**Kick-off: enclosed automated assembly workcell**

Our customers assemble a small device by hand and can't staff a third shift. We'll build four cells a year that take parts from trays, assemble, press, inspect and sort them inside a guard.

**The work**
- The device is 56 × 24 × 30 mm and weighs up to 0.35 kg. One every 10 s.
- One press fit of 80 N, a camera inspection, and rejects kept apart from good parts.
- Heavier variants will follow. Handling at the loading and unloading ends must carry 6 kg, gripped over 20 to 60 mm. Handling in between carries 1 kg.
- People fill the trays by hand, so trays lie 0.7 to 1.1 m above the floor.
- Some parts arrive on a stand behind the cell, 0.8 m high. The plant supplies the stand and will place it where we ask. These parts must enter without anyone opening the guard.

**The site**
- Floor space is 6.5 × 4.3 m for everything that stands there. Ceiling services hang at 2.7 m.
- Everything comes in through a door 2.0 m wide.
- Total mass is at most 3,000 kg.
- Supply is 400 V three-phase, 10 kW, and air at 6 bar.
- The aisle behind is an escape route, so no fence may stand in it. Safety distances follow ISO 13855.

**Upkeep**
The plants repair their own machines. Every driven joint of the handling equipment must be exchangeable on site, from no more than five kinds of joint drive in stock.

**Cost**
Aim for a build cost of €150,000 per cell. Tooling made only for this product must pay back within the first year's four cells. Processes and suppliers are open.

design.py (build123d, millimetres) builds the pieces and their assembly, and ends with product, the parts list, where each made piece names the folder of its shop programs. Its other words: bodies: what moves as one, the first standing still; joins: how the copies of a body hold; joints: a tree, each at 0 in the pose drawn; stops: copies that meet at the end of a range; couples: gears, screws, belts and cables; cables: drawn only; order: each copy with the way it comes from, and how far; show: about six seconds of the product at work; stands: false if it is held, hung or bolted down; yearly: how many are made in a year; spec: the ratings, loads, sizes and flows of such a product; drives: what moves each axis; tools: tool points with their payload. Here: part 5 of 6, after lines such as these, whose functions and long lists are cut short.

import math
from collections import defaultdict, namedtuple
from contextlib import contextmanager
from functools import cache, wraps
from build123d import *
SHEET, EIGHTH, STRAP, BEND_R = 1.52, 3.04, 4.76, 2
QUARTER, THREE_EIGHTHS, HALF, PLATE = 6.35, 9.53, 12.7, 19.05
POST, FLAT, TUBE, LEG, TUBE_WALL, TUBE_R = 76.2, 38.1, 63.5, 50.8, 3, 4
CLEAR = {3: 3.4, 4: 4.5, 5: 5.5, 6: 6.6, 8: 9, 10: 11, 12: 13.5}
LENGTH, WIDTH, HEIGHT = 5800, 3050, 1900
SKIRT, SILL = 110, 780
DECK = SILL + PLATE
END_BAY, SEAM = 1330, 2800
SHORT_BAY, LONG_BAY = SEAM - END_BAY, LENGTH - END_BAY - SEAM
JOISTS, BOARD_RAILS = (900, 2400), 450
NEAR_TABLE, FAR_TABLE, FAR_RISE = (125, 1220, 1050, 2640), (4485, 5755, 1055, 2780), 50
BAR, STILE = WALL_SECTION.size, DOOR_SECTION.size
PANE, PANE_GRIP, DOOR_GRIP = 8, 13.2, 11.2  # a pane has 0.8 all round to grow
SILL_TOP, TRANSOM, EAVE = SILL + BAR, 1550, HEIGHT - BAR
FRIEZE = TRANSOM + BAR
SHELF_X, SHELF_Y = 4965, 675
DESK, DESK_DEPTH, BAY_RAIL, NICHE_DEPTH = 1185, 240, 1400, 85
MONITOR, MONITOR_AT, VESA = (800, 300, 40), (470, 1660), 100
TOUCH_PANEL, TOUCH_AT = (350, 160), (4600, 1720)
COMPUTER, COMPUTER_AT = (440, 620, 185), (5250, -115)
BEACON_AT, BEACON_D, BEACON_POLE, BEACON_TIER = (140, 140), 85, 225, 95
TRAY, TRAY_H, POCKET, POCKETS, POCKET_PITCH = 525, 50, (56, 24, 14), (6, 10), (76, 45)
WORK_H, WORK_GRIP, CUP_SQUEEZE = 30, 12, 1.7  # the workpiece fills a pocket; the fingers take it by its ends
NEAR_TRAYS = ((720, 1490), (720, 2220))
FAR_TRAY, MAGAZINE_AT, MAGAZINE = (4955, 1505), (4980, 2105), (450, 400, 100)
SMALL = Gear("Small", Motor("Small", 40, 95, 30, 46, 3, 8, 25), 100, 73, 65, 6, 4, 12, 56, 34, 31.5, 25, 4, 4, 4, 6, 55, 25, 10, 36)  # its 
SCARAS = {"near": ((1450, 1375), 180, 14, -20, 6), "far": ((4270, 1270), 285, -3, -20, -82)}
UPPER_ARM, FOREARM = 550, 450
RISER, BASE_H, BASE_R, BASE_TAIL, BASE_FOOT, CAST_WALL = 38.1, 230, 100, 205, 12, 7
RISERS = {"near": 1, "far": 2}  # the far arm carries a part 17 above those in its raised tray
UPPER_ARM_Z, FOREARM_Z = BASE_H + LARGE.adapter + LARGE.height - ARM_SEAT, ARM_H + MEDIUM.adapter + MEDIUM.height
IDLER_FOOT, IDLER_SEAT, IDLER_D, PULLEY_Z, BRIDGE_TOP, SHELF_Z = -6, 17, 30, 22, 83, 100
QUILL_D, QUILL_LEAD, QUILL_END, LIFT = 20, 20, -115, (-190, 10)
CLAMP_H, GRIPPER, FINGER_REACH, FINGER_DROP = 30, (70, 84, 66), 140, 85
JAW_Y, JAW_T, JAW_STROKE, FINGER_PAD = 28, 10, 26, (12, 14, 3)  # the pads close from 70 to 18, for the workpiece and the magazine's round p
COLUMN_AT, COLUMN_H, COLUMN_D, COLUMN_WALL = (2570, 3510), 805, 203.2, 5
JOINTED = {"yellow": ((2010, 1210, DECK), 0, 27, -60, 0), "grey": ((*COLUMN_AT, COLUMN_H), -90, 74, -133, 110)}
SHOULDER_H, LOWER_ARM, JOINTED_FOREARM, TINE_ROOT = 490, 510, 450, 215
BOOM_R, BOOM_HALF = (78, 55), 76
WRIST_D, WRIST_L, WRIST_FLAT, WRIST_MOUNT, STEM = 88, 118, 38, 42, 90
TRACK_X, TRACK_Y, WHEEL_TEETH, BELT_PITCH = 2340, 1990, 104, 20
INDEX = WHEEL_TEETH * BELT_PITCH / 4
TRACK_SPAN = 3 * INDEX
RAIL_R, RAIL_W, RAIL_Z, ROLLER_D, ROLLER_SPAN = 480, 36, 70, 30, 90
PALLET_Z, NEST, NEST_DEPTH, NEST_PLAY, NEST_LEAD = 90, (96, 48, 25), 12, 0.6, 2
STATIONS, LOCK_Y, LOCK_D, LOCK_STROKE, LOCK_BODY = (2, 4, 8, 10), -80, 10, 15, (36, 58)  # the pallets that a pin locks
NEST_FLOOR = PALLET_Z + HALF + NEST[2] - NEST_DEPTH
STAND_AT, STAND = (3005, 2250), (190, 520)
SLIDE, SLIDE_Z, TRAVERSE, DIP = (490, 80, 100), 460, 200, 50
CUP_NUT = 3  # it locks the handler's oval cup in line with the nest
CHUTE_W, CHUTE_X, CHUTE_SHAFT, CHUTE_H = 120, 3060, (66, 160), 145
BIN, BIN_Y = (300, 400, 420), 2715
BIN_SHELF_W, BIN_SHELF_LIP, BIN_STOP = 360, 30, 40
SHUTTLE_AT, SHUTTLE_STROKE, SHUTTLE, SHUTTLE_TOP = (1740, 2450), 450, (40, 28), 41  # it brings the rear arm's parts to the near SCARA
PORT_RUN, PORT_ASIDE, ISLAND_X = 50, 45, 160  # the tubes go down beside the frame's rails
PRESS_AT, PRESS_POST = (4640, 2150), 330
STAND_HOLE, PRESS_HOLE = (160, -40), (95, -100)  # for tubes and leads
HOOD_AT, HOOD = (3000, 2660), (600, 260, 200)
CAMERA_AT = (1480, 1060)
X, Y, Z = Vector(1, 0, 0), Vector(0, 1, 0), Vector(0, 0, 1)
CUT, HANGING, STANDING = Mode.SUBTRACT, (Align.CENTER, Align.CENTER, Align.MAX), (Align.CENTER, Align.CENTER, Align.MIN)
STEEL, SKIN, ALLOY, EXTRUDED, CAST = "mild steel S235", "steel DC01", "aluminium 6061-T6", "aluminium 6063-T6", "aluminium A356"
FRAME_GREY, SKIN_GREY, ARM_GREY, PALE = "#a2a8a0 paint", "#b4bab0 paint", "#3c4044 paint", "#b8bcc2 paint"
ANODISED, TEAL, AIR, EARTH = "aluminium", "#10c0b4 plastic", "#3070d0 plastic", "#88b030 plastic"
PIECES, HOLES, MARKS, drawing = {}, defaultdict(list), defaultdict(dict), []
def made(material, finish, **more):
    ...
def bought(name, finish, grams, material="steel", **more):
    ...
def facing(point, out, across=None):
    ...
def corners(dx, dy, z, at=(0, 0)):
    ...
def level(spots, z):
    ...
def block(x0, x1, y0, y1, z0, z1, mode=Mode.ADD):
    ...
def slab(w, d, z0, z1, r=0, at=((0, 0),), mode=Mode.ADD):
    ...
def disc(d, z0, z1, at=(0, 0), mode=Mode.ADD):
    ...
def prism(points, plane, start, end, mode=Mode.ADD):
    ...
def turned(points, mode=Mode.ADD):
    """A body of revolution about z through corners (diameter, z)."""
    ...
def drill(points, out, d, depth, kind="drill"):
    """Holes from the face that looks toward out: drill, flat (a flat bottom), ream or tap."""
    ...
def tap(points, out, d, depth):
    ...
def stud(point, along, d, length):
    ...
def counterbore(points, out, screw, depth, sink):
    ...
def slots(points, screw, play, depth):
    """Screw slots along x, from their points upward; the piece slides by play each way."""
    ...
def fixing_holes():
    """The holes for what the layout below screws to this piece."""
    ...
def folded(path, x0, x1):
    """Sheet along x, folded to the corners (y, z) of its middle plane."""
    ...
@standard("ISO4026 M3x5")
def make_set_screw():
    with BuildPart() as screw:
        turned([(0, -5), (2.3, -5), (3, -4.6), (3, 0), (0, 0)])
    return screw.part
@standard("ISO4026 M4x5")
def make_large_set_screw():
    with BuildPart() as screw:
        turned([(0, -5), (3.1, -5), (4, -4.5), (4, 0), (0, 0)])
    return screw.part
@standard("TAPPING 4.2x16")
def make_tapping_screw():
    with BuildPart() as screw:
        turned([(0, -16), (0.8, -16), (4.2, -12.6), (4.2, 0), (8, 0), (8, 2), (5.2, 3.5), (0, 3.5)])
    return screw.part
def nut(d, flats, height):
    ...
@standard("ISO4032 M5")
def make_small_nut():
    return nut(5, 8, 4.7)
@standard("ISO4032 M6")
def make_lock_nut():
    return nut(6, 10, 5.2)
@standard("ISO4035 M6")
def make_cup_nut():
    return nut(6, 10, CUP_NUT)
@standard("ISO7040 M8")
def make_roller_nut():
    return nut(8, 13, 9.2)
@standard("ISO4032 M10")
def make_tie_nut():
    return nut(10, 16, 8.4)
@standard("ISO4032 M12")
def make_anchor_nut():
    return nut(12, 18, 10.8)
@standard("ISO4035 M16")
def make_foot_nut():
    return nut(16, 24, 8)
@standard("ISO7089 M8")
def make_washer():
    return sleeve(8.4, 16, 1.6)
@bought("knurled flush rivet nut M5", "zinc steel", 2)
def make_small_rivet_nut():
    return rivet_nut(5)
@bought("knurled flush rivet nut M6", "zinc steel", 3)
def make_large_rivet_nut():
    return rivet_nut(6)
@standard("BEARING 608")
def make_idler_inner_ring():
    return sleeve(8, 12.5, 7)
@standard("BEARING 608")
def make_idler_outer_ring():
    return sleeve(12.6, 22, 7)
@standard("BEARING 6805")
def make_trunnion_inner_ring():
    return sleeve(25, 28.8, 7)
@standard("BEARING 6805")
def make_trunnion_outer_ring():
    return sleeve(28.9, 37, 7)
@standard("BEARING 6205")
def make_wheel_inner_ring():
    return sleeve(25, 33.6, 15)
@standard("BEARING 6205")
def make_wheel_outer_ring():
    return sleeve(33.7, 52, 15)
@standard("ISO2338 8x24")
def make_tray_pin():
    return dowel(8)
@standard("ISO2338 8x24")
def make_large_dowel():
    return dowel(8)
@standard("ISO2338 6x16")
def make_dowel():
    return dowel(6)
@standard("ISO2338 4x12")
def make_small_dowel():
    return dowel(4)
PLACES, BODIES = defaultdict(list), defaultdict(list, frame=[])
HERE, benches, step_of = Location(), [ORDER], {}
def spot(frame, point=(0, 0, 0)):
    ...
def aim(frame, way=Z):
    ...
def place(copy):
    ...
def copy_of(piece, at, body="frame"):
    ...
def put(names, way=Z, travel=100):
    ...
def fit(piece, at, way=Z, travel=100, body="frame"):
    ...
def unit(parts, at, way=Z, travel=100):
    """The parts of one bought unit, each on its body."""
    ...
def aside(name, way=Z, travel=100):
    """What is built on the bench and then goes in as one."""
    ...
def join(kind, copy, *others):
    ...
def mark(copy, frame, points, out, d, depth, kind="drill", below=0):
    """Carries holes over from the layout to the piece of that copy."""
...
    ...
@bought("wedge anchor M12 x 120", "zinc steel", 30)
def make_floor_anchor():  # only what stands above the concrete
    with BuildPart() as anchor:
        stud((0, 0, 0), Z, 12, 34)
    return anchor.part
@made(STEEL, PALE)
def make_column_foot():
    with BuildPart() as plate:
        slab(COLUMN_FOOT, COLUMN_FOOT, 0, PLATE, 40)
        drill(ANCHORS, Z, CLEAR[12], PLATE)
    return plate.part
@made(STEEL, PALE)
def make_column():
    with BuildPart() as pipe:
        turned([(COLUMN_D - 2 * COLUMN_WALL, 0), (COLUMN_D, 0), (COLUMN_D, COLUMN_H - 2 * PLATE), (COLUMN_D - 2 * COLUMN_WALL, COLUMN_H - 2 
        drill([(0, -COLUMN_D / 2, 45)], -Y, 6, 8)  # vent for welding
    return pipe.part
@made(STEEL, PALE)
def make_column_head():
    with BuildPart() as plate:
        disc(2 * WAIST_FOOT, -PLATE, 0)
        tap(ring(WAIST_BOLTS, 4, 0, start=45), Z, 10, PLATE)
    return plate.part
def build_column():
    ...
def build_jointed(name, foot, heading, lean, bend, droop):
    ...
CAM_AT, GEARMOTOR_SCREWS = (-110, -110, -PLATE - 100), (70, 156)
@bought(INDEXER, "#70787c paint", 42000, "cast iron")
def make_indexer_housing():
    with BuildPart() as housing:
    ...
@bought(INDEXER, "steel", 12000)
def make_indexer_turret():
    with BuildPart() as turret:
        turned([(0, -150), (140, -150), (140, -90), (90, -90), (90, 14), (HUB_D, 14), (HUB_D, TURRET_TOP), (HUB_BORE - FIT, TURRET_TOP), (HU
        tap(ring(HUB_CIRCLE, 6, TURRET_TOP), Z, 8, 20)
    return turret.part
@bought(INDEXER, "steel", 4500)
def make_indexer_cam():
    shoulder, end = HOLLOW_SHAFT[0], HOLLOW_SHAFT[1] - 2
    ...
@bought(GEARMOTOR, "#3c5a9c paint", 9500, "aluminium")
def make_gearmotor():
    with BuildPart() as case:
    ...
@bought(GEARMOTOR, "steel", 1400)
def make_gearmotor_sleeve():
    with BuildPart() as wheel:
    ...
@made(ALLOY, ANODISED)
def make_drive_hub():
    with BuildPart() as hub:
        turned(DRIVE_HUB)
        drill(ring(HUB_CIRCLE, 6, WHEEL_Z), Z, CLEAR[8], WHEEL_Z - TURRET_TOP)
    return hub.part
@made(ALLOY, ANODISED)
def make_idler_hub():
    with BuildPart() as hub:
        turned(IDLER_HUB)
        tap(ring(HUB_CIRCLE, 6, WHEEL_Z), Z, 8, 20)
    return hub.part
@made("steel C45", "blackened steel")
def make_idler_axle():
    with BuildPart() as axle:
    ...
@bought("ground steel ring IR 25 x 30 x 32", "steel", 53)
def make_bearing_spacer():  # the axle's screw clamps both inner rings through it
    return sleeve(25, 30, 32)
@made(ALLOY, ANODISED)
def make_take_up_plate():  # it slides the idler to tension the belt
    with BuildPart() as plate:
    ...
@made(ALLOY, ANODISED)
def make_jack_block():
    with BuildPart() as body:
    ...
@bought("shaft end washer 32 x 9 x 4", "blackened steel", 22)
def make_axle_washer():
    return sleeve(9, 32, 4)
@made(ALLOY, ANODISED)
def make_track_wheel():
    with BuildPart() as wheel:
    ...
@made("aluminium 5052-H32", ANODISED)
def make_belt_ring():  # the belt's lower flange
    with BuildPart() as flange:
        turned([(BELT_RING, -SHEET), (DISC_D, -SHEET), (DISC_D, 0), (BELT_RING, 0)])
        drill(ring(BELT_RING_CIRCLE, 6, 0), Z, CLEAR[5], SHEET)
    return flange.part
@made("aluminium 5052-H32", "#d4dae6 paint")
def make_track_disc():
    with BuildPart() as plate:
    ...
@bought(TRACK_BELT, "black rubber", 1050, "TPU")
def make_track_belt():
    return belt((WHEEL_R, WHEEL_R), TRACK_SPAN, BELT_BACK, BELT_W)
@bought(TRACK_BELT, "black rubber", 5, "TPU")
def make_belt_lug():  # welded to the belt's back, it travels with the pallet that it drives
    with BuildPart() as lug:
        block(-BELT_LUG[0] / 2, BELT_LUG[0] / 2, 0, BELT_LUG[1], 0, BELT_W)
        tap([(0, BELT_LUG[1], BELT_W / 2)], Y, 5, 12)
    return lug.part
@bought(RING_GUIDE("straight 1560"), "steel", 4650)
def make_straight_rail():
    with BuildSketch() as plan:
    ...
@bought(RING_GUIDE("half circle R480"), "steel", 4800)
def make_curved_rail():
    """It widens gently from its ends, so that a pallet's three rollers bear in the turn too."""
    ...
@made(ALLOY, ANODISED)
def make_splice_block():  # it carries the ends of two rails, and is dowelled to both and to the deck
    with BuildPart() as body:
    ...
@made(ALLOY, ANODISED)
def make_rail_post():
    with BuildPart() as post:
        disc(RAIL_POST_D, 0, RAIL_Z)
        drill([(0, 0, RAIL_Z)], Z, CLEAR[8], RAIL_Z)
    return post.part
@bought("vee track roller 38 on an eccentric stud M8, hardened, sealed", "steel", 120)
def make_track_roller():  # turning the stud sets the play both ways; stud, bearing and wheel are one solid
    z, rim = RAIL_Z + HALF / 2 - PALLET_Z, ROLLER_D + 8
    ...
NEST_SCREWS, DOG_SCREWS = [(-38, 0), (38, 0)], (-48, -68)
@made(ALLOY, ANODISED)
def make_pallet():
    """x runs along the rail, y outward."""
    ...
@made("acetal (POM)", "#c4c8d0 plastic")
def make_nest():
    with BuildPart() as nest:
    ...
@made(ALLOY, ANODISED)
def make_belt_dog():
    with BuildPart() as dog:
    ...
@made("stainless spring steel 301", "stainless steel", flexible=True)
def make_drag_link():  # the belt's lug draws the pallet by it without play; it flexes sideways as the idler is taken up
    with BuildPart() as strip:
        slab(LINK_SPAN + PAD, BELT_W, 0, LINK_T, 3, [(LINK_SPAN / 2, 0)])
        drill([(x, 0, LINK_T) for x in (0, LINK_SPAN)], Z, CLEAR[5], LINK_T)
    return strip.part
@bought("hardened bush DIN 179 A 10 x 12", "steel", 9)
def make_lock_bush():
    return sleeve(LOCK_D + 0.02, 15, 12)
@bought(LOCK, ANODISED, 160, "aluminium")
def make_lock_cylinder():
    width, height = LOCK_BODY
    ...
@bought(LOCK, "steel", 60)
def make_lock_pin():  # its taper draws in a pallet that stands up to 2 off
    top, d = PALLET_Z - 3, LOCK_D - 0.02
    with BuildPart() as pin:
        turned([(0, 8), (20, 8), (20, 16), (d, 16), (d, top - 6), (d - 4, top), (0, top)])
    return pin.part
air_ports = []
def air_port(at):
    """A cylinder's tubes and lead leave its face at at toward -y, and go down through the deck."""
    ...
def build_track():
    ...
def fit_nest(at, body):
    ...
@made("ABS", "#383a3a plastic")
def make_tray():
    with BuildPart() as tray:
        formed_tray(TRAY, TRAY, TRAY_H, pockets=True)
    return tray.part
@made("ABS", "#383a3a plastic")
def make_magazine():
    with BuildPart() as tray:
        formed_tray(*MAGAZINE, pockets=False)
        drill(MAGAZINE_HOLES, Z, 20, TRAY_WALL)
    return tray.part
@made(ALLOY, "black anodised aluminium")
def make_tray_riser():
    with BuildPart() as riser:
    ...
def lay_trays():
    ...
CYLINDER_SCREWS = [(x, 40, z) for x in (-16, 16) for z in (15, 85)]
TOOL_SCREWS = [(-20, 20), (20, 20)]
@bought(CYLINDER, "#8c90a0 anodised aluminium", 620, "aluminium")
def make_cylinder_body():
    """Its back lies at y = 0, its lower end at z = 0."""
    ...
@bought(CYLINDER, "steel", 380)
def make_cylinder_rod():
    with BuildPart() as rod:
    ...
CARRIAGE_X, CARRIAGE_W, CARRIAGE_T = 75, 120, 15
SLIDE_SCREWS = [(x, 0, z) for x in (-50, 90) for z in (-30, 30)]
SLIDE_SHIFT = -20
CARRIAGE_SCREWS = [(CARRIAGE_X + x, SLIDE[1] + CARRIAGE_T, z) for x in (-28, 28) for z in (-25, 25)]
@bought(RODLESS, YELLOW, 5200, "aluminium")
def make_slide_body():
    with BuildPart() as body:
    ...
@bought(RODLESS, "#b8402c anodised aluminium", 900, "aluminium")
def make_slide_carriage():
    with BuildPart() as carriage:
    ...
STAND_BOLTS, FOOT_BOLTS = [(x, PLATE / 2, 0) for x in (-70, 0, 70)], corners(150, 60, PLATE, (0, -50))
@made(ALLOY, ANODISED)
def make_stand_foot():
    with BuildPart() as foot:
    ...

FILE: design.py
@made(ALLOY, ANODISED)
def make_stand():
    with BuildPart() as stand:
        block(-STAND[0] / 2, STAND[0] / 2, 0, PLATE, PLATE, STAND[1])
        tap(level(STAND_BOLTS, PLATE), -Z, 8, 20)
        counterbore([(x + SLIDE_SHIFT, 0, SLIDE_Z + z) for x, _, z in SLIDE_SCREWS], -Y, 8, PLATE, 8)
    return stand.part


DROP = 185  # from the slide's middle to the lift cylinder's lower end


@made(ALLOY, ANODISED)
def make_drop_plate():
    with BuildPart() as plate:
        slab(84, DROP + 40, 0, HALF, 5, [(0, 20 - DROP / 2)])
        drill([(x - CARRIAGE_X, z, HALF) for x, _, z in CARRIAGE_SCREWS], Z, CLEAR[6], HALF)
        tap([(x, z - DROP, HALF) for x, _, z in CYLINDER_SCREWS], Z, 5, HALF)
    return plate.part


HEAD_H = round(SLIDE_Z - DROP - 14 - DIP - CUP_NUT - 30 - (NEST_FLOOR + WORK_H - CUP_SQUEEZE))  # at full stroke the cup lies on a part in its nest
HEAD_REACH = TRACK_Y + RAIL_R - STAND_AT[1] - PLATE - SLIDE[1] - CARRIAGE_T - HALF


@made(ALLOY, "#b8402c anodised aluminium")
def make_handler_head():
    with BuildPart() as head:
        prism([(-32, 4, 6), (32, 4, 6), (32, 40, 6), (14, HEAD_REACH + 14, 8), (-14, HEAD_REACH + 14, 8), (-32, 40, 6)], Plane.XY, -HEAD_H, 0)
        counterbore(level(TOOL_SCREWS, -HEAD_H), -Z, 5, HEAD_H, HEAD_H - 20)
        tap([(0, HEAD_REACH, -HEAD_H)], -Z, 6, 14)
    return head.part


CHUTE_FOLD = [(-14, 163), (CHUTE_SHAFT[0], 121), (CHUTE_SHAFT[0], 1)]
CHEEK_FOLD, CHUTE_SCREWS = [(30, SHEET / 2), (SHEET / 2, SHEET / 2), (SHEET / 2, CHUTE_H)], [(x, 19, SHEET) for x in (-30, 30)]
SHAFT_AT, SHAFT_L = (CHUTE_X, TRACK_Y + RAIL_R + sum(CHUTE_SHAFT) / 2), CHUTE_SHAFT[1] - CHUTE_SHAFT[0]


@made(SKIN, SKIN_GREY)
def make_reject_chute():  # the handler drops a bad part here, and it falls through the deck into the bin
    with BuildPart() as chute:
        folded(CHUTE_FOLD, -CHUTE_W / 2, CHUTE_W / 2)
    return chute.part


@made(SKIN, SKIN_GREY)
def make_chute_cheek():
    with BuildPart() as cheek:
        folded(CHEEK_FOLD, -SHAFT_L / 2 - 3, SHAFT_L / 2 + 3)
        drill(CHUTE_SCREWS, Z, 6, SHEET)
    return cheek.part


@made(SKIN, SKIN_GREY)
def make_chute_back():
    with BuildPart() as back:
        block(-CHUTE_W / 2, CHUTE_W / 2, 1, CHUTE_H, 0, SHEET)
    return back.part


BIN_STOP_Y = -BIN[1] / 2 - BEND_R - SHEET / 2
BIN_SHELF_FOLD = [(BIN_STOP_Y, BIN_STOP), (BIN_STOP_Y, SHEET / 2), (BIN[1] / 2 + BIN_SHELF_LIP, SHEET / 2)]


@made(SKIN, FRAME_GREY)
def make_bin_shelf():  # the bin slides in on it, and its upturned end stops the bin under the chute
    with BuildPart() as shelf:
        folded(BIN_SHELF_FOLD, -BIN_SHELF_W / 2, BIN_SHELF_W / 2)
    return shelf.part


@bought("Euro container 400 x 300 x 420", "#70747c plastic", 1900, "PP")
def make_reject_bin():  # it is drawn out at the rear when the PLC has counted 400 rejects
    w, d, h = BIN
    with BuildPart() as crate:
        slab(w, d, 0, h, 12)
        slab(w - 6, d - 6, 3, h, 9, mode=CUT)
        prism([(i * 50, h - 55 + j * 15, 10) for i, j in ((-1, -1), (1, -1), (1, 1), (-1, 1))], Plane.XZ, -d, d, CUT)
    return crate.part


SHUTTLE_UNIT, SHUTTLE_END, TABLE_L = "guided rodless air cylinder 16 x 450, with buffers and end sensors", 55, 60
SHUTTLE_SCREWS = [(0, y, SHUTTLE[1]) for y in (12 - SHUTTLE_END, SHUTTLE_STROKE + SHUTTLE_END - 12)]


def shuttle_guide(play):
    flank = [(6 + play, SHUTTLE[1] + 1), (6 + play, 22 + play), (14 + play, 22 + play), (14 + play, 8 - play)]
    return flank + [(-x, z) for x, z in flank[::-1]]


@bought(SHUTTLE_UNIT, ANODISED, 900, "aluminium")
def make_shuttle_body():
    with BuildPart() as body:
        block(-SHUTTLE[0] / 2, SHUTTLE[0] / 2, -SHUTTLE_END, SHUTTLE_STROKE + SHUTTLE_END, 0, SHUTTLE[1])
        prism(shuttle_guide(0.04), Plane.XZ, -SHUTTLE_STROKE - TABLE_L / 2, TABLE_L / 2, CUT)
        counterbore(SHUTTLE_SCREWS, Z, 5, SHUTTLE[1], 10)
    return body.part


@bought(SHUTTLE_UNIT, ANODISED, 250, "aluminium")
def make_shuttle_carriage():
    with BuildPart() as carriage:
        prism(shuttle_guide(0), Plane.XZ, -TABLE_L / 2, TABLE_L / 2)
        slab(NEST[0], TABLE_L, SHUTTLE[1] + 0.5, SHUTTLE_TOP)
        tap(level(NEST_SCREWS, SHUTTLE_TOP), Z, 5, SHUTTLE_TOP - SHUTTLE[1] - 0.5)
    return carriage.part


PRESS_FOOT_BOLTS, READER_PILLARS = corners(105, 170, PLATE, (-10, 0)), [(0, -60), (0, -115)]
PRESS_Z, THROAT, PUNCH = 158, FLAT / 2 + HALF + 20, (16, 30)
ANVIL_SCREWS = [(-THROAT, y) for y, _ in TOOL_SCREWS]


@made(ALLOY, ANODISED)
def make_press_foot():
    with BuildPart() as foot:
        slab(140, 250, 0, PLATE, 6, [(-10, -12)])
        drill(level(PRESS_FOOT_BOLTS, 0), -Z, CLEAR[8], PLATE)
        counterbore([(x, 0, 0) for x in (-10, 10)], -Z, 6, PLATE, 8)
        counterbore(level(READER_PILLARS + ANVIL_SCREWS, 0), -Z, 5, PLATE, 9)
    return foot.part


@made(ALLOY, ANODISED)
def make_press_post():
    with BuildPart() as post:
        slab(FLAT, FLAT, PLATE, PRESS_POST)
        tap([(x, 0, PLATE) for x in (-10, 10)], -Z, 6, 18)
        tap([(x, 0, PRESS_POST) for x in (-10, 10)], Z, 6, 18)
        tap([(-FLAT / 2, 0, PRESS_Z + DROP - 60 + z) for z in (-14, 14)], -X, 6, 18)
    return post.part


@made(ALLOY, ANODISED)
def make_press_plate():
    with BuildPart() as plate:
        slab(84, 155, 0, HALF, 5, [(0, 77.5)])
        drill([(0, DROP - 60 + z, HALF) for z in (-14, 14)], Z, CLEAR[6], HALF)
        tap([(x, z, HALF) for x, _, z in CYLINDER_SCREWS], Z, 5, HALF)
    return plate.part


@made("steel C45", "blackened steel")
def make_press_punch():
    with BuildPart() as punch:
        slab(56, 24, -10, 0, 4)
        disc(PUNCH[0], -10 - PUNCH[1], -10)
        drill([(x, 0, -10) for x, _ in TOOL_SCREWS], -Z, CLEAR[5], 10)
    return punch.part


@made("steel C45", "blackened steel")
def make_anvil():
    with BuildPart() as anvil:
        slab(64, 34, 0, 30, 4)
        drill([(0, 0, 0)], -Z, 10.5, 30)
        tap([(x, 0, 0) for x, _ in TOOL_SCREWS], -Z, 5, 13)
    return anvil.part


CAMERA_X = 105


@made(ALLOY, ANODISED)
def make_camera_arm():
    with BuildPart() as arm:
        slab(190, 50, 0, HALF, 5, [(55, 0)])
        drill([(x, 0, HALF) for x in (-10, 10)], Z, CLEAR[6], HALF)
        tap([(CAMERA_X + x, 0, HALF) for x in (-36, 36)], Z, 5, HALF)
    return arm.part


@bought("GigE camera with lens and ring light, 24 V 8 W", "#606468 paint", 380, "aluminium")
def make_camera():
    with BuildPart() as camera:
        slab(86, 44, 0, 5, 4)
        slab(44, 44, 5, 40, 4)
        turned([(0, 40), (32, 40), (32, 58), (56, 58), (56, 70), (28, 70), (28, 64), (0, 64)])
        drill([(x, 0, 5) for x in (-36, 36)], Z, CLEAR[5], 5)
    return camera.part


@bought("code reader, 24 V 5 W", "#c0c4cc paint", 420, "aluminium")
def make_code_reader():
    with BuildPart() as reader:
        slab(64, 85, 0, 55, 5, [(0, sum(y for _, y in READER_PILLARS) / 2)])
        counterbore(level(READER_PILLARS, 55), Z, 5, 55, 45)
    return reader.part


HOOD_FOLD = [(-25, SHEET / 2), (0, SHEET / 2), (0, HOOD[2] - 50), (50, HOOD[2]), (HOOD[1], HOOD[2]), (HOOD[1], SHEET / 2), (HOOD[1] + 25, SHEET / 2)]
HOOD_SCREWS = [(x, y, SHEET) for x in (-240, 240) for y in (-16, HOOD[1] + 16)]


@made(SKIN, SKIN_GREY)
def make_valve_hood():
    with BuildPart() as hood:
        folded(HOOD_FOLD, -HOOD[0] / 2, HOOD[0] / 2)
        drill(HOOD_SCREWS, Z, 6, SHEET)
    return hood.part


@made(SKIN, SKIN_GREY)
def make_hood_end():
    with BuildPart() as end:
        prism([(-1, 1), (HOOD[1] + 1, 1), (HOOD[1] + 1, HOOD[2] + 1, 3), (49, HOOD[2] + 1, 3), (-1, HOOD[2] - 49, 3)], Plane.XY, 0, SHEET)
    return end.part


@bought("valve island, eight 5/2 valves and three normally open ejectors on a supply port of their own, 24 V", "#6c7078 plastic", 1900, "aluminium")
def make_valve_island():
    with BuildPart() as island:
        slab(260, 100, 0, 25, 3)
        slab(18, 90, 25, 80, at=[(20 * k, 0) for k in range(-5, 6)])
        counterbore([(x, 0, 25) for x in (-121, 121)], Z, 5, 25, 6)
    return island.part


def fit_cylinder(name, at, carrier, **more):
    parts = unit({"Cylinder body": carrier, "Cylinder rod": name}, at, aim(at, Y), 60)
    screws(5, 50, at, CYLINDER_SCREWS, Y, carrier)
    joint(name, "slide", carrier, at * Pos(0, 20, 10), -Z, (0, DIP), **more)
    drive(name, parts, 100, 150, 300)
    return at * Pos(0, 0, -14)


def fit_camera(at):
    fit("Camera", at, aim(at), 40)
    screws(5, 16, at, [(x, 0, 5) for x in (-36, 36)])


def fit_folded(piece, end, width, at, points, way, travel):
    """A folded sheet with its two ends welded on, screwed to the deck."""
    with aside(piece.lower(), way, travel):
        sheet = fit(piece, at)
        for x, out in ((-width / 2 - SHEET, -X), (width / 2, X)):
            join("weld", fit(end, at * facing((x, 0, 0), X, Y), out), sheet)
    deck_holes(at, points, 5)
    screws(5, 10, at, points, button=True)


def fit_chute():
    at, shaft = Pos(CHUTE_X, TRACK_Y + RAIL_R, DECK), Pos(*SHAFT_AT, DECK)
    cheeks = [shaft * Rot(0, 0, turn) * Pos(0, CHUTE_W / 2, 0) for turn in (-90, 90)]
    with aside("reject chute", Y):
        first = fit("Chute cheek", cheeks[0])
        walls = [fit("Reject chute", at, -X), fit("Chute back", at * facing((0, CHUTE_SHAFT[1], 0), -Y, X), -X)]
        for cheek in (first, fit("Chute cheek", cheeks[1], -X)):
            join("weld", cheek, *walls)
    for cheek in cheeks:
        deck_holes(cheek, CHUTE_SCREWS, 5)
        screws(5, 10, cheek, CHUTE_SCREWS, button=True)


def fit_shuttle():
    at = Pos(*SHUTTLE_AT, DECK)
    parts = unit({"Shuttle body": "frame", "Shuttle carriage": "shuttle"}, at)
    deck_holes(at, SHUTTLE_SCREWS, 5)
    screws(5, 30, at, level(SHUTTLE_SCREWS, SHUTTLE[1] - 10))
    fit_nest(at * Pos(0, 0, SHUTTLE_TOP), "shuttle")
    joint("shuttle", "slide", "frame", at * Pos(0, 0, SHUTTLE[1] / 2), Y, (0, SHUTTLE_STROKE))
    drive("shuttle", parts, 70, 100, 600)
    air_port(at * Pos(0, -SHUTTLE_END, 0))


def build_stations():
    stand = Pos(*STAND_AT, DECK)
    slide = stand * Pos(SLIDE_SHIFT, PLATE, SLIDE_Z)
    back = slide * Pos(CARRIAGE_X, SLIDE[1] + CARRIAGE_T + HALF, 0)
    with aside("handler", Z, 200):
        fit("Stand foot", stand)
        fit("Stand", stand)
        screws(8, 25, stand, level(STAND_BOLTS, 9), -Z)
        parts = unit({"Slide body": "frame", "Slide carriage": "handler traverse"}, slide, Y)
        screws(8, 25, slide, [(x, 8 - PLATE, z) for x, _, z in SLIDE_SCREWS], -Y)
        joint("handler traverse", "slide", "frame", slide * Pos(CARRIAGE_X, SLIDE[1] - 20, 0), -X, (0, TRAVERSE))
        drive("handler traverse", parts, 160, 240, 300)
        fit("Drop plate", back * facing((0, 0, 0), -Y, X), Y, body="handler traverse")
        screws(6, 25, slide * Pos(0, HALF, 0), CARRIAGE_SCREWS, Y, "handler traverse")
        tool = fit_cylinder("handler lift", back * Pos(0, 0, -DROP), "handler traverse", after={"handler traverse": TRAVERSE})  # the end sensor over the nest frees it; over the chute it stays up
        fit("Handler head", tool, -Z, 40, "handler lift")
        screws(5, 30, tool, level(TOOL_SCREWS, -20), -Z, "handler lift")
        cup = tool * Pos(0, HEAD_REACH, -HEAD_H - CUP_NUT)
        with aside("handler cup", -Z, 30):
            fit("Suction cup", cup * DOWN, body="handler lift")
            fit("Cup nut", cup, Z, 20, "handler lift")
    deck_holes(stand, FOOT_BOLTS, 8)
    deck_holes(stand, [(*STAND_HOLE, 0)], 40, "flat")
    screws(8, 35, stand, FOOT_BOLTS)
    fit_chute()
    fit_shuttle()

    press = Pos(*PRESS_AT, DECK + FAR_RISE)
    ram = press * Rot(0, 0, 90)  # it faces the far SCARA's fingers
    with aside("press station", Z, 200):
        fit("Press foot", press)
        fit("Press post", press)
        screws(6, 25, press, [(x, 0, 8) for x in (-10, 10)], -Z)
        put([copy_of("Anvil", ram * Pos(0, THROAT, PLATE)), *(copy_of("Pillar", press * Pos(x, y, PLATE)) for x, y in READER_PILLARS)])
        screws(5, 20, press, level(READER_PILLARS + ANVIL_SCREWS, 9), -Z)
        fit("Code reader", press * Pos(0, 0, SHELF_Z))
        screws(5, 20, press, level(READER_PILLARS, SHELF_Z + 10), room=70)
        mount = ram * Pos(0, FLAT / 2 + HALF, PRESS_Z)
        fit("Press plate", mount * facing((0, 0, 0), -Y, X), -X)
        screws(6, 25, mount, [(0, 0, DROP - 60 + z) for z in (-14, 14)], Y)
        tool = fit_cylinder("press", mount, "frame")
        fit("Press punch", tool * Pos(0, 20, 0), -X, 60, "press")
        screws(5, 20, tool, level(TOOL_SCREWS, -10), -Z, "press")
        fit("Camera arm", press * Pos(0, 0, PRESS_POST))
        screws(6, 25, press, [(x, 0, PRESS_POST + HALF) for x in (-10, 10)])
        fit_camera(press * Pos(CAMERA_X, 0, PRESS_POST) * DOWN)
    deck_holes(press, PRESS_FOOT_BOLTS, 8)
    deck_holes(press, [(*PRESS_HOLE, 0)], 40, "flat")
    screws(8, 35, press, PRESS_FOOT_BOLTS)

    fit_camera(Pos(*CAMERA_AT, DECK))
    deck_holes(Pos(*CAMERA_AT, DECK), [(x, 0, 0) for x in (-36, 36)], 5)
    deck_holes(Pos(*CAMERA_AT, DECK), [(0, 70, 0)], 20, "drill")
    hood = Pos(*HOOD_AT, DECK)
    island = hood * Pos(ISLAND_X, 150, 0)
    fit("Valve island", island)
    screws(5, 30, island, [(x, 0, 19) for x in (-121, 121)])
    deck_holes(island, [(x, 0, 0) for x in (-121, 121)], 5)
    deck_holes(island, [(0, -100, 0)], 60, "flat")
    fit_folded("Valve hood", "Hood end", HOOD[0], hood, HOOD_SCREWS, Z, 250)


# ---------------------------------------------------------------- controls in the two middle modules

BACKPLATE = (1160, SILL - SKIRT - 24)
DIN_AT, DIN_L, DIN_H, DRIVE_Y, DRIVE, DUCT_Y, DUCT = (-265, 400), 570, 7.5, 400, (240, 170), 140, (1080, 80, 100)
DRIVE_X, DUCT_PLAY = {4: 130, 6: 410}, 2
CABINET, CABINET_Y, CABINET_FLANGE = (1112, 490, 230), (SILL - SKIRT) / 2, 24
ENTRY_D, ENTRY_Z, FAN_Y, OUTLET_Y, COVER_STUD = 80, 52, 265, 480, (-480, 520)

# Rail devices: width, height and depth, and their order on each module's rail
DEVICES = {
    "Earth block": (18, 90, 55), "Main breaker": (72, 90, 75), "Contactor": (45, 90, 100), "Branch breakers": (72, 90, 75), "Power supply": (86, 125, 125),
    "Safety relay": (135, 100, 115), "Logic controller": (150, 100, 85), "Inverter": (72, 140, 135), "Network switch": (50, 115, 90),
}
RAILS = {
    "Short": ("Earth block", "Main breaker", "Contactor", "Second contactor", "Branch breakers", "Power supply", "Logic controller"),
    "Long": ("Earth block", "Branch breakers", "Safety relay", "Network switch", "Logic controller", "Inverter"),
}


def din_section(play):
    return [(-13.5 - play, 0), (13.5 + play, 0), (13.5 + play, 6.5), (17.5, 6.5), (17.5, DIN_H), (-17.5, DIN_H), (-17.5, 6.5), (-13.5 - play, 6.5)]


@made("aluminium 5052-H32", "aluminium")
def make_backplate():
    with BuildPart() as plate:
        slab(*BACKPLATE, -STRAP, 0, 5, [(0, (SILL - SKIRT) / 2)])
        fixing_holes()
    return plate.part


CABINET_FOLD = [(CABINET_FLANGE, SHEET / 2), (SHEET / 2, SHEET / 2), (SHEET / 2, CABINET[2] - SHEET / 2), (CABINET_FLANGE, CABINET[2] - SHEET / 2)]
CABINET_SCREWS = [(x, CABINET_FLANGE - 9) for x in (-470, 0, 470)]


def cabinet_side(length):
    """Four of them are welded to a frame, which the backplate and the cover close."""
    with BuildPart() as side:
        folded(CABINET_FOLD, -length / 2, length / 2)
        fixing_holes()
    return side.part


@made(SKIN, SKIN_GREY)
def make_cabinet_wall():
    return cabinet_side(CABINET[0] + 2 * SHEET)


@made(SKIN, SKIN_GREY)
def make_cabinet_inlet_end():
    return cabinet_side(CABINET[1])


@made(SKIN, SKIN_GREY)
def make_cabinet_outlet_end():
    return cabinet_side(CABINET[1])


@made(SKIN, SKIN_GREY)
def make_cabinet_cover():
    with BuildPart() as cover:
        slab(CABINET[0] + 2 * CABINET_FLANGE, CABINET[1] + 2 * CABINET_FLANGE, 0, SHEET, 8)
        fixing_holes()
    return cover.part


@bought("split cable entry plate for an 80 mm hole, IP54", "black rubber", 45, "rubber EPDM")
def make_cable_entry():  # without the inserts that seal round each cable
    return grommet(ENTRY_D, 6)


DIN_SCREWS, DUCT_SCREWS = [(x, 0, 1) for x in (10 - DIN_L / 2, DIN_L / 2 - 10)], [(x, 0, 2) for x in (-400, 400)]


@bought("mounting rail 35 x 7.5, EN 60715", "zinc steel", 180)
def make_din_rail():
    with BuildPart() as rail:
        prism(din_section(0), Plane.YZ, -DIN_L / 2, DIN_L / 2)
        block(-DIN_L, DIN_L, -12.5, 12.5, 1, DIN_H, CUT)
        drill(DIN_SCREWS, Z, CLEAR[4], 1)
    return rail.part


@bought("open wiring trough 80 x 100", "#8c9094 plastic", 900, "PVC")
def make_wiring_trough():
    length, h, d = DUCT
    with BuildPart() as trough:
        prism([(h / 2, 0), (-h / 2, 0), (-h / 2, d), (-15, d), (-15, d - 2), (2 - h / 2, d - 2), (2 - h / 2, 2), (h / 2, 2)], Plane.YZ, -length / 2, length / 2)
        slots(level(DUCT_SCREWS, 0), 4, DUCT_PLAY, 2)
    return trough.part

def rail_device():
    """It clips on the 35 mm rail; its terminals lie on the steps above and below."""
    w, h, d = DEVICES[drawing[-1]]
    with BuildPart() as device:
        slab(w, h, 4, 0.7 * d)
        slab(w, h - 36, 0.7 * d, d)
        prism(din_section(3.3), Plane.YZ, -w, w, CUT)
        block(-w, w, -21.5, -19.5, 4, 28, CUT)  # frees the latch
    return device.part


def drive_screws(axes, z):
    return corners(40 * axes, DRIVE[0] + 20, z)


def servo_drive(axes):
    with BuildPart() as case:
        slab(40 * axes + 30, DRIVE[0] + 40, 0, 3)
        slab(40 * axes + 30, DRIVE[0], 3, DRIVE[1])
        slab(18, 40, DRIVE[1], DRIVE[1] + 12, at=[(40 * k - 20 * (axes - 1), y) for k in range(axes) for y in (-50, 20)])  # motor and encoder plugs
        drill(drive_screws(axes, 3), Z, CLEAR[4], 3)
    return case.part


@bought("four-axis servo drive with safe stop, torque off, brake control, speed and zone limits, 230 V 1.5 kW", "#50545a paint", 5500, "aluminium")
def make_four_axis_drive():
    return servo_drive(4)


@bought("six-axis servo drive with safe stop, torque off, brake control, speed and zone limits, 230 V 2.5 kW", "#50545a paint", 7500, "aluminium")
def make_six_axis_drive():
    return servo_drive(6)


@bought("earth terminal block, twelve ways, for 35 mm rail", EARTH, 90, "PA6 V0")
def make_earth_block():
    return rail_device()


@bought("circuit breaker, four poles, 400 V 25 A", "#dcdcd8 plastic", 520, "PA6 V0")
def make_main_breaker():
    return rail_device()


@bought("row of four single-pole circuit breakers, 230 V 16 A", "#dcdcd8 plastic", 480, "PA6 V0")
def make_branch_breakers():
    return rail_device()


@bought("safety contactor 400 V 25 A, 24 V coil", "#50545a plastic", 560, "PA6 V0")
def make_contactor():
    return rail_device()


@bought("power supply 230 V to 24 V, 20 A, with four fused outputs", "aluminium", 1500, "aluminium")
def make_power_supply():
    return rail_device()


@bought("modular safety controller, 24 V, twenty two-channel inputs, twelve safe outputs", "#e0c020 plastic", 850, "PC V0")
def make_safety_relay():
    return rail_device()


@bought("PC-based PLC with video, USB, 32 inputs and 32 outputs, 24 V 20 W", "#60646c plastic", 650, "PC V0")
def make_logic_controller():
    return rail_device()


@bought("inverter 230 V 0.55 kW with safe torque off", "#50545a plastic", 1200, "PC V0")
def make_inverter():
    return rail_device()


@bought("Ethernet switch, eight ports with PoE, 24 V 30 W", "#60646c paint", 400, "aluminium")
def make_network_switch():
    return rail_device()


@bought("cable gland M25 x 1.5, for 11 to 17 mm", "black plastic", 20, "PA6")
def make_inlet_gland():
    with BuildPart() as gland:
        turned([(0, 0), (33, 0), (33, 18), (24, 27), (0, 27)])
        stud((0, 0, 0), -Z, 25, 10)
        disc(14.2, -10, 27, mode=CUT)
    return gland.part


@bought("lock nut M25 x 1.5", "black plastic", 5, "PA6")
def make_gland_nut():
    with BuildPart() as body:
        add(nut(23, 32, 6))
        tap([(0, 0, 6)], Z, 25, 6)
    return body.part


# The backplates face the front skins, within an arm's reach of them
BOARDS = {name: facing((x, BOARD_RAILS - TUBE / 2 - STRAP, SKIRT), -Y, X) for name, x in (("Short", END_BAY + SHORT_BAY / 2), ("Long", SEAM + LONG_BAY / 2))}


def on_rail(board, device):
    """A device's piece, and its middle on the backplate."""
    pieces = [name.removeprefix("Second ").capitalize() for name in RAILS[board]]
    widths, k = [DEVICES[piece][0] + 2 for piece in pieces], RAILS[board].index(device)
    return pieces[k], DIN_AT[0] + sum(widths[:k]) + (widths[k] - sum(widths)) / 2


def build_controls():
    for name, at in BOARDS.items():
        bolts = [(x, y, 0) for x in (-500, 0, 500) for y in (TUBE / 2, SILL - SKIRT - TUBE / 2)]
        for k, host in enumerate(board_rails[name]):
            rivet_nuts(6, host, at, bolts[k::2], Z, STRAP)
        earth_tube(board_rails[name][0], at * Pos(-BACKPLATE[0] / 2 - 45, TUBE / 2, -STRAP))
        with aside(f"{name.lower()} backplate", -Y, 150):
            plate = fit("Backplate", at)
            fixed = [("Din rail", DIN_AT, DIN_SCREWS), ("Wiring trough", (0, DUCT_Y), DUCT_SCREWS)]
            fixed += [(f"{word} axis drive", (DRIVE_X[axes], DRIVE_Y), drive_screws(axes, 3)) for word, axes in (("Four", 4), ("Six", 6))]
            for piece, middle, points in fixed:
                copy = fit(piece, at * Pos(*middle, 0), -Y)
                rail = copy if piece == "Din rail" else rail
                mark(plate, place(copy), level(points, 0), Z, 4, STRAP, "tap")
                screws(4, 8, place(copy), points, button=True)
            for piece, x in (on_rail(name, device) for device in RAILS[name]):
                join("snap", fit(piece, at * Pos(x, DIN_AT[1], 0), -Y, 150), rail)
        mark(plate, at, bolts, Z, 7, STRAP)
        screws(6, 16, at, bolts, button=True, room=200)
        close_cabinet(name, plate, at)


cover_lugs = {}


def close_cabinet(name, plate, at):
    width, height, depth = CABINET
    middle = at * Pos(0, CABINET_Y, 0)
    with aside(f"{name.lower()} cabinet", -Y, depth):
        walls, ends = [fit("Cabinet wall", middle * Rot(0, 0, 180) * Pos(0, height / 2, 0))], []
        for piece, side, vent, y in (("Cabinet inlet end", -1, "Filter fan", FAN_Y), ("Cabinet outlet end", 1, "Outlet grille", OUTLET_Y)):
            ends.append((fit(piece, middle * Rot(0, 0, -90 * side) * Pos(0, width / 2, 0), X * side), X * side, vent, y))
        walls.append(fit("Cabinet wall", middle * Pos(0, height / 2, 0)))
        for end, out, vent, y in ends:
            join("weld", end, *walls)
            grille, entry = (at * facing(out * (width / 2 + SHEET) + Vector(0, *p), out, Y.cross(out)) for p in ((y, depth / 2), (DUCT_Y, ENTRY_Z)))
            fit_on_sheet(vent, end, grille, FAN_SCREWS, 4)
            fit_grommet(end, entry, piece="Cable entry")
            for opening, d in ((grille, 120), (entry, ENTRY_D)):
                mark(end, opening, [(0, 0, 0)], Z, d, SHEET)
    for wall in walls:
        mark(wall, place(wall), level(CABINET_SCREWS, SHEET), Z, 6, SHEET)
        mark(plate, place(wall), level(CABINET_SCREWS, 0), Z, 5, STRAP, "tap")
        screws(5, 10, place(wall), level(CABINET_SCREWS, SHEET), button=True)
        rivet_nuts(5, wall, place(wall), level(CABINET_SCREWS, depth), Z, 0)
    with aside(f"{name.lower()} cabinet cover", -Y):
        cover = fit("Cabinet cover", middle * Pos(0, 0, depth))
        earth_stud(cover, at * Pos(*COVER_STUD, depth + SHEET))
    cover_lugs[name] = earth_lugs.pop()
    for wall in walls:
        mark(cover, place(wall), level(CABINET_SCREWS, depth + SHEET), Z, 6, SHEET)
        screws(5, 12, place(wall), level(CABINET_SCREWS, depth + SHEET), button=True)


# Cables are tied up under the joists; the ties are left off
UNDER_DECK, AISLE, BEHIND = SILL - TUBE - 35, BOARD_RAILS - TUBE / 2 - STRAP - 30, BOARD_RAILS + 100
LEFT_WAY, MIDDLE_WAY, RIGHT_WAY = END_BAY + 85, SEAM + 150, LENGTH - END_BAY - 130  # round the backplates


def terminal(board, device, dx=0, depth=30):
    """A lead's run from a device's lower terminals into the trough."""
    piece, x = (None, DRIVE_X[device]) if device in DRIVE_X else on_rail(board, device)
    height = DEVICES[piece][1] if piece else DRIVE[0]
    return [spot(BOARDS[board], (x + dx, y, depth)) for y in (DIN_AT[1] - height / 2, DUCT_Y)]


def lead(d, *points, finish="black rubber"):
    """Through points (x, y) under the deck, and points (x, y, z)."""
    cable(d, ("frame", HERE, *[(*p, UNDER_DECK)[:3] for p in points]), finish=finish)


def feed(d, board, device, dx, way, *points, finish="black rubber"):
    """From a device along its trough, out through a cable entry as far as way, up under the deck, then on."""
    lead(d, *terminal(board, device, dx), (way, AISLE, SKIRT + DUCT_Y), (way, AISLE), *points, finish=finish)


def wire_backplates():
    for d, first, second in (
        (10, ("Short", "Main breaker", 22, 20), ("Short", "Contactor", 12, 40)),
        (10, ("Short", "Contactor", -12, 20), ("Short", "Second contactor", 0, 58)),
        (8, ("Short", "Second contactor", 14, 14), ("Short", "Branch breakers", 9, 14)),
        (8, ("Short", "Main breaker", 0, 30), ("Short", "Branch breakers", -27, 30)),
        (6, ("Short", "Branch breakers", -9, 44), ("Short", "Power supply", -25, 44)),
        (8, ("Short", "Branch breakers", 9, 34), ("Short", 4, 0, 34)),
        (8, ("Short", "Branch breakers", 27, 24), ("Short", 6, 0, 24)),
        (10, ("Short", "Second contactor", 14, 46), ("Long", "Branch breakers", -27, 46)),
        (8, ("Long", "Branch breakers", -9, 34), ("Long", 4, 0, 34)),
        (8, ("Long", "Branch breakers", 9, 44), ("Long", 6, 0, 44)),
        (8, ("Long", "Branch breakers", 27, 24), ("Long", "Inverter", 10, 54)),
        (5, ("Short", "Power supply", -5, 64), ("Long", "Safety relay", -60, 64)),
        (5, ("Short", "Power supply", 10, 72), ("Short", "Logic controller", -50, 50)),
        (5, ("Short", "Power supply", 22, 80), ("Long", "Logic controller", 25, 54)),
        (5, ("Short", "Power supply", 34, 80), ("Long", "Network switch", 0, 50)),
        (5, ("Long", "Safety relay", -50, 76), ("Short", "Contactor", 0, 64)),
        (5, ("Long", "Safety relay", -40, 76), ("Short", "Second contactor", -14, 64)),
        *((6, ("Long", "Safety relay", 10 * k - 30, 72), (board, axes, 25, 72)) for k, (board, axes) in enumerate((board, axes) for board in BOARDS for axes in DRIVE_X)),
        (5, ("Long", "Safety relay", 20, 76), ("Long", "Inverter", 25, 76)),
        (6, ("Long", "Safety relay", 40, 50), ("Long", "Logic controller", -60, 50)),
        (6, ("Short", "Logic controller", 0, 50), ("Short", 4, -50, 66)),
        (6, ("Short", 4, 50, 66), ("Short", 6, -50, 66)),
        (6, ("Short", 6, 50, 66), ("Long", "Network switch", -14, 58)),
        (6, ("Long", "Network switch", 14, 58), ("Long", "Logic controller", -40, 24)),
        (6, ("Long", "Logic controller", 0, 14), ("Long", 4, -50, 14)),
        (6, ("Long", 4, 50, 66), ("Long", 6, -50, 66)),
        (5, ("Long", "Logic controller", 50, 24), ("Long", "Inverter", -20, 24)),
    ):
        lead(d, *terminal(*first), *terminal(*second)[::-1])


def to_rear_arm(shift):
    """Out under the rear skin, along the floor and up beside the column."""
    (x, y), end = COLUMN_AT, trunk_ends["grey"]
    run = [(x + 135, 2300, UNDER_DECK), (x + 135, 2600, UNDER_DECK), (x + 135, 2780, 45), (x + 135, y + 60, 45), (x + 135, y + 60, 600), (x + 150, end.Y + 60, end.Z), end + Y * 60, end]
    return [Vector(p) + shift for p in run]


def wire_power():
    gland, switch = place("Inlet gland-1"), place("Main switch-1")
    lead(14, *(spot(gland, (0, 0, z)) for z in (25, -130)), *(spot(switch, (0, y, -30)) for y in (-150, -35)))
    feed(14, "Short", "Main breaker", -20, SEAM - 110, (SEAM - 110, BEHIND), (LENGTH - END_BAY, BEHIND), *(spot(switch, (0, 20, z)) for z in (-220, -60)))
    lead(5, *terminal("Short", "Earth block", 0, 20), *terminal("Long", "Earth block", 0, 20)[::-1], finish=EARTH)
    for lug in earth_lugs:
        end, before = (spot(place(lug), (16, 0, z)) for z in (5, 60))
        board, way = ("Short", LEFT_WAY) if end.X < SEAM else ("Long", MIDDLE_WAY)
        if end.Y < BOARD_RAILS:
            lead(5, *terminal(board, "Earth block"), (before.X, AISLE, SKIRT + DUCT_Y), before, end, finish=EARTH)
        else:
            feed(5, board, "Earth block", 0, way, (way, min(before.Y, JOISTS[1])), (before.X, before.Y), *([before] if abs(before.Z - end.Z) < 1 else []), end, finish=EARTH)
    for k, (board, at) in enumerate(BOARDS.items(), 1):
        x, top = on_rail(board, "Earth block")[1], DIN_AT[1] + DEVICES["Earth block"][1] / 2
        lead(5, *(spot(at, (x, y, 25)) for y in (top, COVER_STUD[1])), *(spot(place(cover_lugs[board]), (16, 0, z)) for z in (60, 5)), finish=EARTH)
        before, fan = (spot(place(f"Filter fan-{k}"), (0, 0, z)) for z in (-90, -50))
        lead(4, *terminal(board, "Logic controller", 40), (before.X, AISLE, SKIRT + DUCT_Y), before, fan)
    for name, board, axes, way in (("near", "Short", 4, LEFT_WAY - 20), ("far", "Long", 4, RIGHT_WAY - 40), ("yellow", "Short", 6, SEAM - 90)):
        end = trunk_ends[name]
        feed(14, board, axes, 0, way, (way, BEHIND), (end.X, end.Y), end)
        if name in SCARAS:  # the gripper's supply, commands and signals
            feed(5, board, "Logic controller", 10, way + 12, (way + 12, BEHIND), (end.X + 12, end.Y), end + X * 12)
    feed(14, "Long", 6, 0, MIDDLE_WAY - 60, (MIDDLE_WAY - 60, 2000), *to_rear_arm(Vector()))
    feed(9, "Long", "Inverter", 0, MIDDLE_WAY + 60, (MIDDLE_WAY + 60, 1805), (3380, 1805), (3460, 1805, DECK + CAM_AT[2] + 45), (3590, 1805, DECK + CAM_AT[2] + 45))
    feed(5, "Long", "Logic controller", 60, MIDDLE_WAY + 45, (MIDDLE_WAY + 45, TRACK_Y), (TRACK_X + TRACK_SPAN - 190, TRACK_Y))


def from_island(dx, dy=0):
    """From a port of the valve island to under the deck."""
    x, y = HOOD_AT[0] + ISLAND_X + dx, HOOD_AT[1] + 45
    return [(x, y + 55, DECK + 14), (x, y + dy, DECK + 14), (x, y + dy, UNDER_DECK)]


def pipe_air():
    service = place("Air service unit-1")
    dumped, held, coil = ([spot(service, p) for p in ((*port, 32), (x, y, 32), (x, y, -150))] for (x, y, _), port in zip(AIR_WAYS, ((75, 0), (0, -25), (50, 70))))
    for run, dx in ((dumped, -20), (held, -11)):
        lead(8, *run, (HOOD_AT[0] + 500, HOOD_AT[1] + 45 + dx), *from_island(dx, 8)[::-1], finish=AIR)
    feed(5, "Long", "Safety relay", 60, RIGHT_WAY, (RIGHT_WAY, 2600), *coil[::-1])
    bus = from_island(-12, -8)
    feed(6, "Long", "Logic controller", 20, MIDDLE_WAY + 8, (MIDDLE_WAY + 8, 2100), (bus[0][0], 2300), *bus[::-1])
    for n, at in enumerate(air_ports):
        for d, k, finish in ((4, -1, AIR), (4, 0, AIR), (3, 1, "black rubber")):
            start, hole = from_island(5 * k, 5 * n - 20), spot(at, (6 * k, -PORT_RUN, 16)) + X * PORT_ASIDE
            lead(d, *start, (start[0][0], hole.Y), (hole.X, hole.Y), hole, spot(at, (6 * k, 0, 16)), finish=finish)
    stand, press = Pos(*STAND_AT, DECK), Pos(*PRESS_AT, DECK + FAR_RISE)
    (x, y), low, top = STAND_HOLE, UNDER_DECK - DECK, STAND[1] + 30
    lift = (SLIDE_SHIFT + CARRIAGE_X, PLATE + SLIDE[1] + CARRIAGE_T + HALF + 20)
    u, v = PRESS_HOLE[0] - 8, PRESS_HOLE[1]
    for dx, beside, at, runs in (
        (-3, Vector(0, 7, -7), stand, [("frame", (x - 8, y, low), (x - 8, y, SLIDE_Z), (x - 8, PLATE - 7, SLIDE_Z))]),
        (5, Vector(0, 7, -7), stand, [("frame", (x + 4, y, low), (x + 4, y, top)), ("handler traverse", (*lift, top), (*lift, SLIDE_Z - DROP + 100))]),
        (13, Vector(0, 7, -7), press, [("frame", (u, v, low - FAR_RISE), (u, v, PRESS_Z + 50), (-THROAT, v, PRESS_Z + 50), (-THROAT, -42, PRESS_Z + 50))]),
    ):
        for d, k, finish in ((6, -1, AIR), (6, 0, AIR), (3, 1, "black rubber")):  # a tube to each side of the piston, and the end sensors' lead
            shift = Pos(beside * k)
            cable(d, ("frame", shift, *from_island(dx)), *[(body, shift * at, *points) for body, *points in runs], finish=finish)
    port = spot(stand, (lift[0] + 6.5, TRACK_Y + RAIL_R - STAND_AT[1], SLIDE_Z - DROP - 24 - HEAD_H - CUP_NUT))
    cable(4, ("frame", HERE, *from_island(20)), ("frame", stand, (x + 12, y, low), (x + 12, y, top)), ("handler traverse", HERE, (port.X + 60, port.Y, DECK + top)), ("handler lift", HERE, port + X * 60, port), finish=AIR)
    end = trunk_ends["yellow"] + Y * 12
    lead(4, *from_island(20, 6), (HOOD_AT[0] + ISLAND_X + 20, 2150), (end.X, end.Y), end, finish=AIR)
    lead(4, *from_island(20, 12), (HOOD_AT[0] + ISLAND_X + 20, 2300), *to_rear_arm(Vector(-8, 0, -8)), finish=AIR)


def wire_signals():
    press, (u, v) = Pos(*PRESS_AT, DECK + FAR_RISE), PRESS_HOLE
    for dx, way in ((10, [(u + 10, v, PRESS_POST - 22), (u + 10, -22, PRESS_POST - 22)]), (2, [(u + 2, v - 14, SHELF_Z + 28), (32, v - 14, SHELF_Z + 28)])):
        way = [spot(press, p) for p in way]
        feed(5, "Long", "Network switch", -dx, RIGHT_WAY + 30 + dx, (RIGHT_WAY + 30 + dx, 1900), (way[0].X, way[0].Y), *way)
    x, y = CAMERA_AT
    feed(5, "Long", "Network switch", 6, MIDDLE_WAY - 40, (MIDDLE_WAY - 40, BEHIND), (x, y + 70), (x, y + 70, DECK + 25), (x, y + 22, DECK + 25))

    # The operator bays
    for d, board, device, shift in ((6, "Long", "Network switch", 0), (8, "Short", "Branch breakers", -10)):
        x, y, z = LENGTH - 75 + shift, SHELF_Y + 60, FRIEZE + 90 + shift
        feed(d, board, device, 15, LENGTH - END_BAY, (5690 + shift, 130), (5690 + shift, 130, SILL + 60), (x, 90, SILL + 200), (x, 90, TRANSOM - 300), (x, 360, TRANSOM - 30), (x, y, TRANSOM - 30),
             (x - 60, y, z), (COMPUTER_AT[0] + 150, y, z), (COMPUTER_AT[0] + 150, COMPUTER_AT[1] + COMPUTER[1], z))
    lead(6, (COMPUTER_AT[0] - COMPUTER[0] / 2, 130, TOUCH_AT[1]), (TOUCH_AT[0], 130, TOUCH_AT[1]), (TOUCH_AT[0], (BAR - PANE) / 2 + 40, TOUCH_AT[1]))
    x, _, z = NICHE_LEAD
    feed(6, "Short", "Logic controller", -60, END_BAY, (x, 275), (x, 275, DESK + 50), (x, 150, DESK + 260), (x, 150, z), (x, 8 + MONITOR[2], z))
    for x, end in ((726, [(700, 160, DESK + 10), (670, 160, DESK + 10)]), (734, [(790, 185, DESK + 9), (790, 148, DESK + 9)])):
        feed(3, "Short", "Logic controller", x - 770, END_BAY, (x, 195), (x, 195, DESK + 25), *end)
    feed(5, "Short", "Logic controller", -20, END_BAY, (110, 110), (110, 110, SILL + 60), (40, 75, SILL + 160), (35, 75, DESK + 190), (60, 100, BAY_RAIL + 60), (60, 100, EAVE - 30), (*BEACON_AT, EAVE - 30), (*BEACON_AT, EAVE + 200))


def wire_stop_circuit():
    """Each button, door lock, curtain and scanner has a lead and an input of its own."""
    runs = []
    for at in PLACES["Stop button"] + PLACES["Reset button"]:
        before, end = (spot(at, (0, 0, z)) for z in (-200, -45))
        runs.append([(end.X, end.Y + 45), (end.X, end.Y + 45, SILL + 100), before, end] if end.Z > SILL else [before, end])
    for at in PLACES["Area scanner"]:
        before = spot(at, (0, 0, -120))
        runs.append([(before.X, before.Y), before, spot(at, Z * -20)])
    for at in curtain_plugs:
        pit = spot(at, (70, 0, 130))
        runs.append([(pit.X, pit.Y), pit, spot(at, Z * 70), at.position])
    for at in PLACES["Door switch"]:
        inward, post, end = aim(at, Y), spot(at, Y * 32), spot(at, (50, 22, 0))
        x = END_BAY - 100 if post.X < SEAM else LENGTH - END_BAY + 100
        y = post.Y + 40 * inward.Y
        runs.append([(x, y), (x, y, DECK + 40), (x + math.copysign(100, SEAM - x), post.Y, DECK + 40), (post.X, post.Y, DECK + 40), post - Z * 60, end + inward * 35, end])
    for k, run in enumerate(runs):
        x, y = tuple(run[0])[:2]
        way, row = MIDDLE_WAY - 25 if x < SEAM else RIGHT_WAY + 10, 140 if y < BOARD_RAILS else 2700
        feed(5, "Long", "Safety relay", 6 * k - 60, way, (way, row), *([(x, row)] if min(abs(x - way), abs(y - row)) > 30 else []), *run)


# ---------------------------------------------------------------- the whole cell

build_base()
build_controls()
lay_decks()
build_track()
build_scara("near", *SCARAS["near"])
build_scara("far", *SCARAS["far"])
build_jointed("yellow", *JOINTED["yellow"])
build_stations()
lay_trays()
build_guard()
close_skins()
build_column()
build_jointed("grey", *JOINTED["grey"])
wire_backplates()
wire_power()
pipe_air()
wire_signals()
wire_stop_circuit()


def two_links(reach, first, second):
    """The angles of two links whose tip lies at reach."""
    bend = -math.acos((reach.length**2 - first**2 - second**2) / (2 * first * second))
    swing = math.atan2(reach.Y, reach.X) - math.atan2(second * math.sin(bend), first + second * math.cos(bend))
    return math.degrees(swing), math.degrees(bend)


def turns(name, angles):
    return {f"{name} {axis}": round((angle + 180) % 360 - 180, 2) for axis, angle in angles.items()}


def fingers_to(name, point, heading):
    """The turns that bring a SCARA's fingers, pointing along heading, over a point."""
    foot, base, shoulder, elbow, tool = SCARAS[name]
    swing, bend = two_links(Vector(point) - Vector(foot) - X.rotate(Axis.Z, heading) * FINGER_REACH, UPPER_ARM, FOREARM)
    return turns(name, {"shoulder": swing - base - shoulder, "elbow": bend - elbow, "roll": heading - swing - bend - tool})


def cup_to(name, point):
    """The turns that set a jointed arm's suction cup down on a point, its length along x."""
    foot, heading, shoulder, elbow, droop = JOINTED[name]
    beside, ahead, below = (SMALL.adapter + SMALL.height + more for more in (BOOM_HALF + WRIST_FLAT, WRIST_MOUNT + WRIST_FLAT, WRIST_MOUNT + STEM))
    x, y, z = Vector(point) - Vector(foot)
    out = math.sqrt(x**2 + y**2 - beside**2)
    lean, bend = two_links(Vector(out - ahead, z + below - SHOULDER_H), LOWER_ARM, JOINTED_FOREARM)
    waist = math.degrees(math.atan2(y, x) - math.atan2(beside, out)) - heading
    return turns(name, {"waist": waist, "shoulder": lean - shoulder, "elbow": bend - elbow, "wrist pitch": lean + bend - shoulder - elbow - droop, "tool roll": (waist + heading + 90) % 180 - 90})


def pocket(tray, column, row):
    return tuple(middle + (k - (count - 1) / 2) * pitch for middle, k, count, pitch in zip(tray, (column, row), POCKETS, POCKET_PITCH))


def both(axis, value):
    return {f"{name} {axis}": value for name in SCARAS}


def down_to(**floors):
    """The lifts at which the fingers hold parts that stand on these floors above the deck."""
    tips = UPPER_ARM_Z + FOREARM_Z + QUILL_END + JAW_Z - FINGER_DROP
    return {f"{name} lift": round(floor + WORK_H - WORK_GRIP - tips - RISERS[name] * RISER, 1) for name, floor in floors.items()}


# One cycle: the near SCARA takes a part from its tray and the far one from a locked pallet, while the handler and the press stroke.
# The track indexes and is locked again; the SCARAs load a nest and the far tray, the yellow arm visits a nest, and the grey arm
# loads the shuttle through the open bay. The shuttle runs in, and the near SCARA reaches down to it
TO_PICK = {**fingers_to("near", pocket(NEAR_TRAYS[0], 0, 2), 90), **fingers_to("far", (TRACK_X + TRACK_SPAN, TRACK_Y - RAIL_R), 90)}
TO_PLACE = {**fingers_to("near", (TRACK_X - RAIL_R, TRACK_Y), 0), **fingers_to("far", pocket(FAR_TRAY, 2, 2), 90)}
TO_SHUTTLE = {**fingers_to("near", SHUTTLE_AT, 90), "far shoulder": 0, "far roll": 0}  # the far elbow stays folded until it has passed the computer's shelf
POCKET_FLOOR, SHUTTLE_FLOOR = TRAY_H - POCKET[2], SHUTTLE_TOP + NEST[2] - NEST_DEPTH
YELLOW_OVER, YELLOW_DOWN = (cup_to("yellow", (TRACK_X + INDEX, TRACK_Y - RAIL_R, DECK + NEST_FLOOR + WORK_H + z)) for z in (100, -CUP_SQUEEZE))
GREY_OVER, GREY_DOWN = (cup_to("grey", (SHUTTLE_AT[0], SHUTTLE_AT[1] + SHUTTLE_STROKE, DECK + SHUTTLE_FLOOR + WORK_H + z)) for z in (60, -CUP_SQUEEZE))
GREY_BACK, GREY_ALONG = {"grey shoulder": 25, "grey elbow": 0, "grey wrist pitch": 0, "grey tool roll": 0}, {"grey waist": -85}
TWIST, STROKES = {f"{name} {axis}": angle for name in JOINTED for axis, angle in (("wrist yaw", 20), ("tool roll", 90))}, {"handler lift": DIP, "press": DIP}
LOCKED = {f"lock {n}": LOCK_STROKE for n in STATIONS}
SHUT = JAW_Y + JAW_T - FINGER_PAD[2] - POCKET[0] / 2
OPEN = SHUT / 2  # in a tray the fingers stand midway between a part and its neighbours
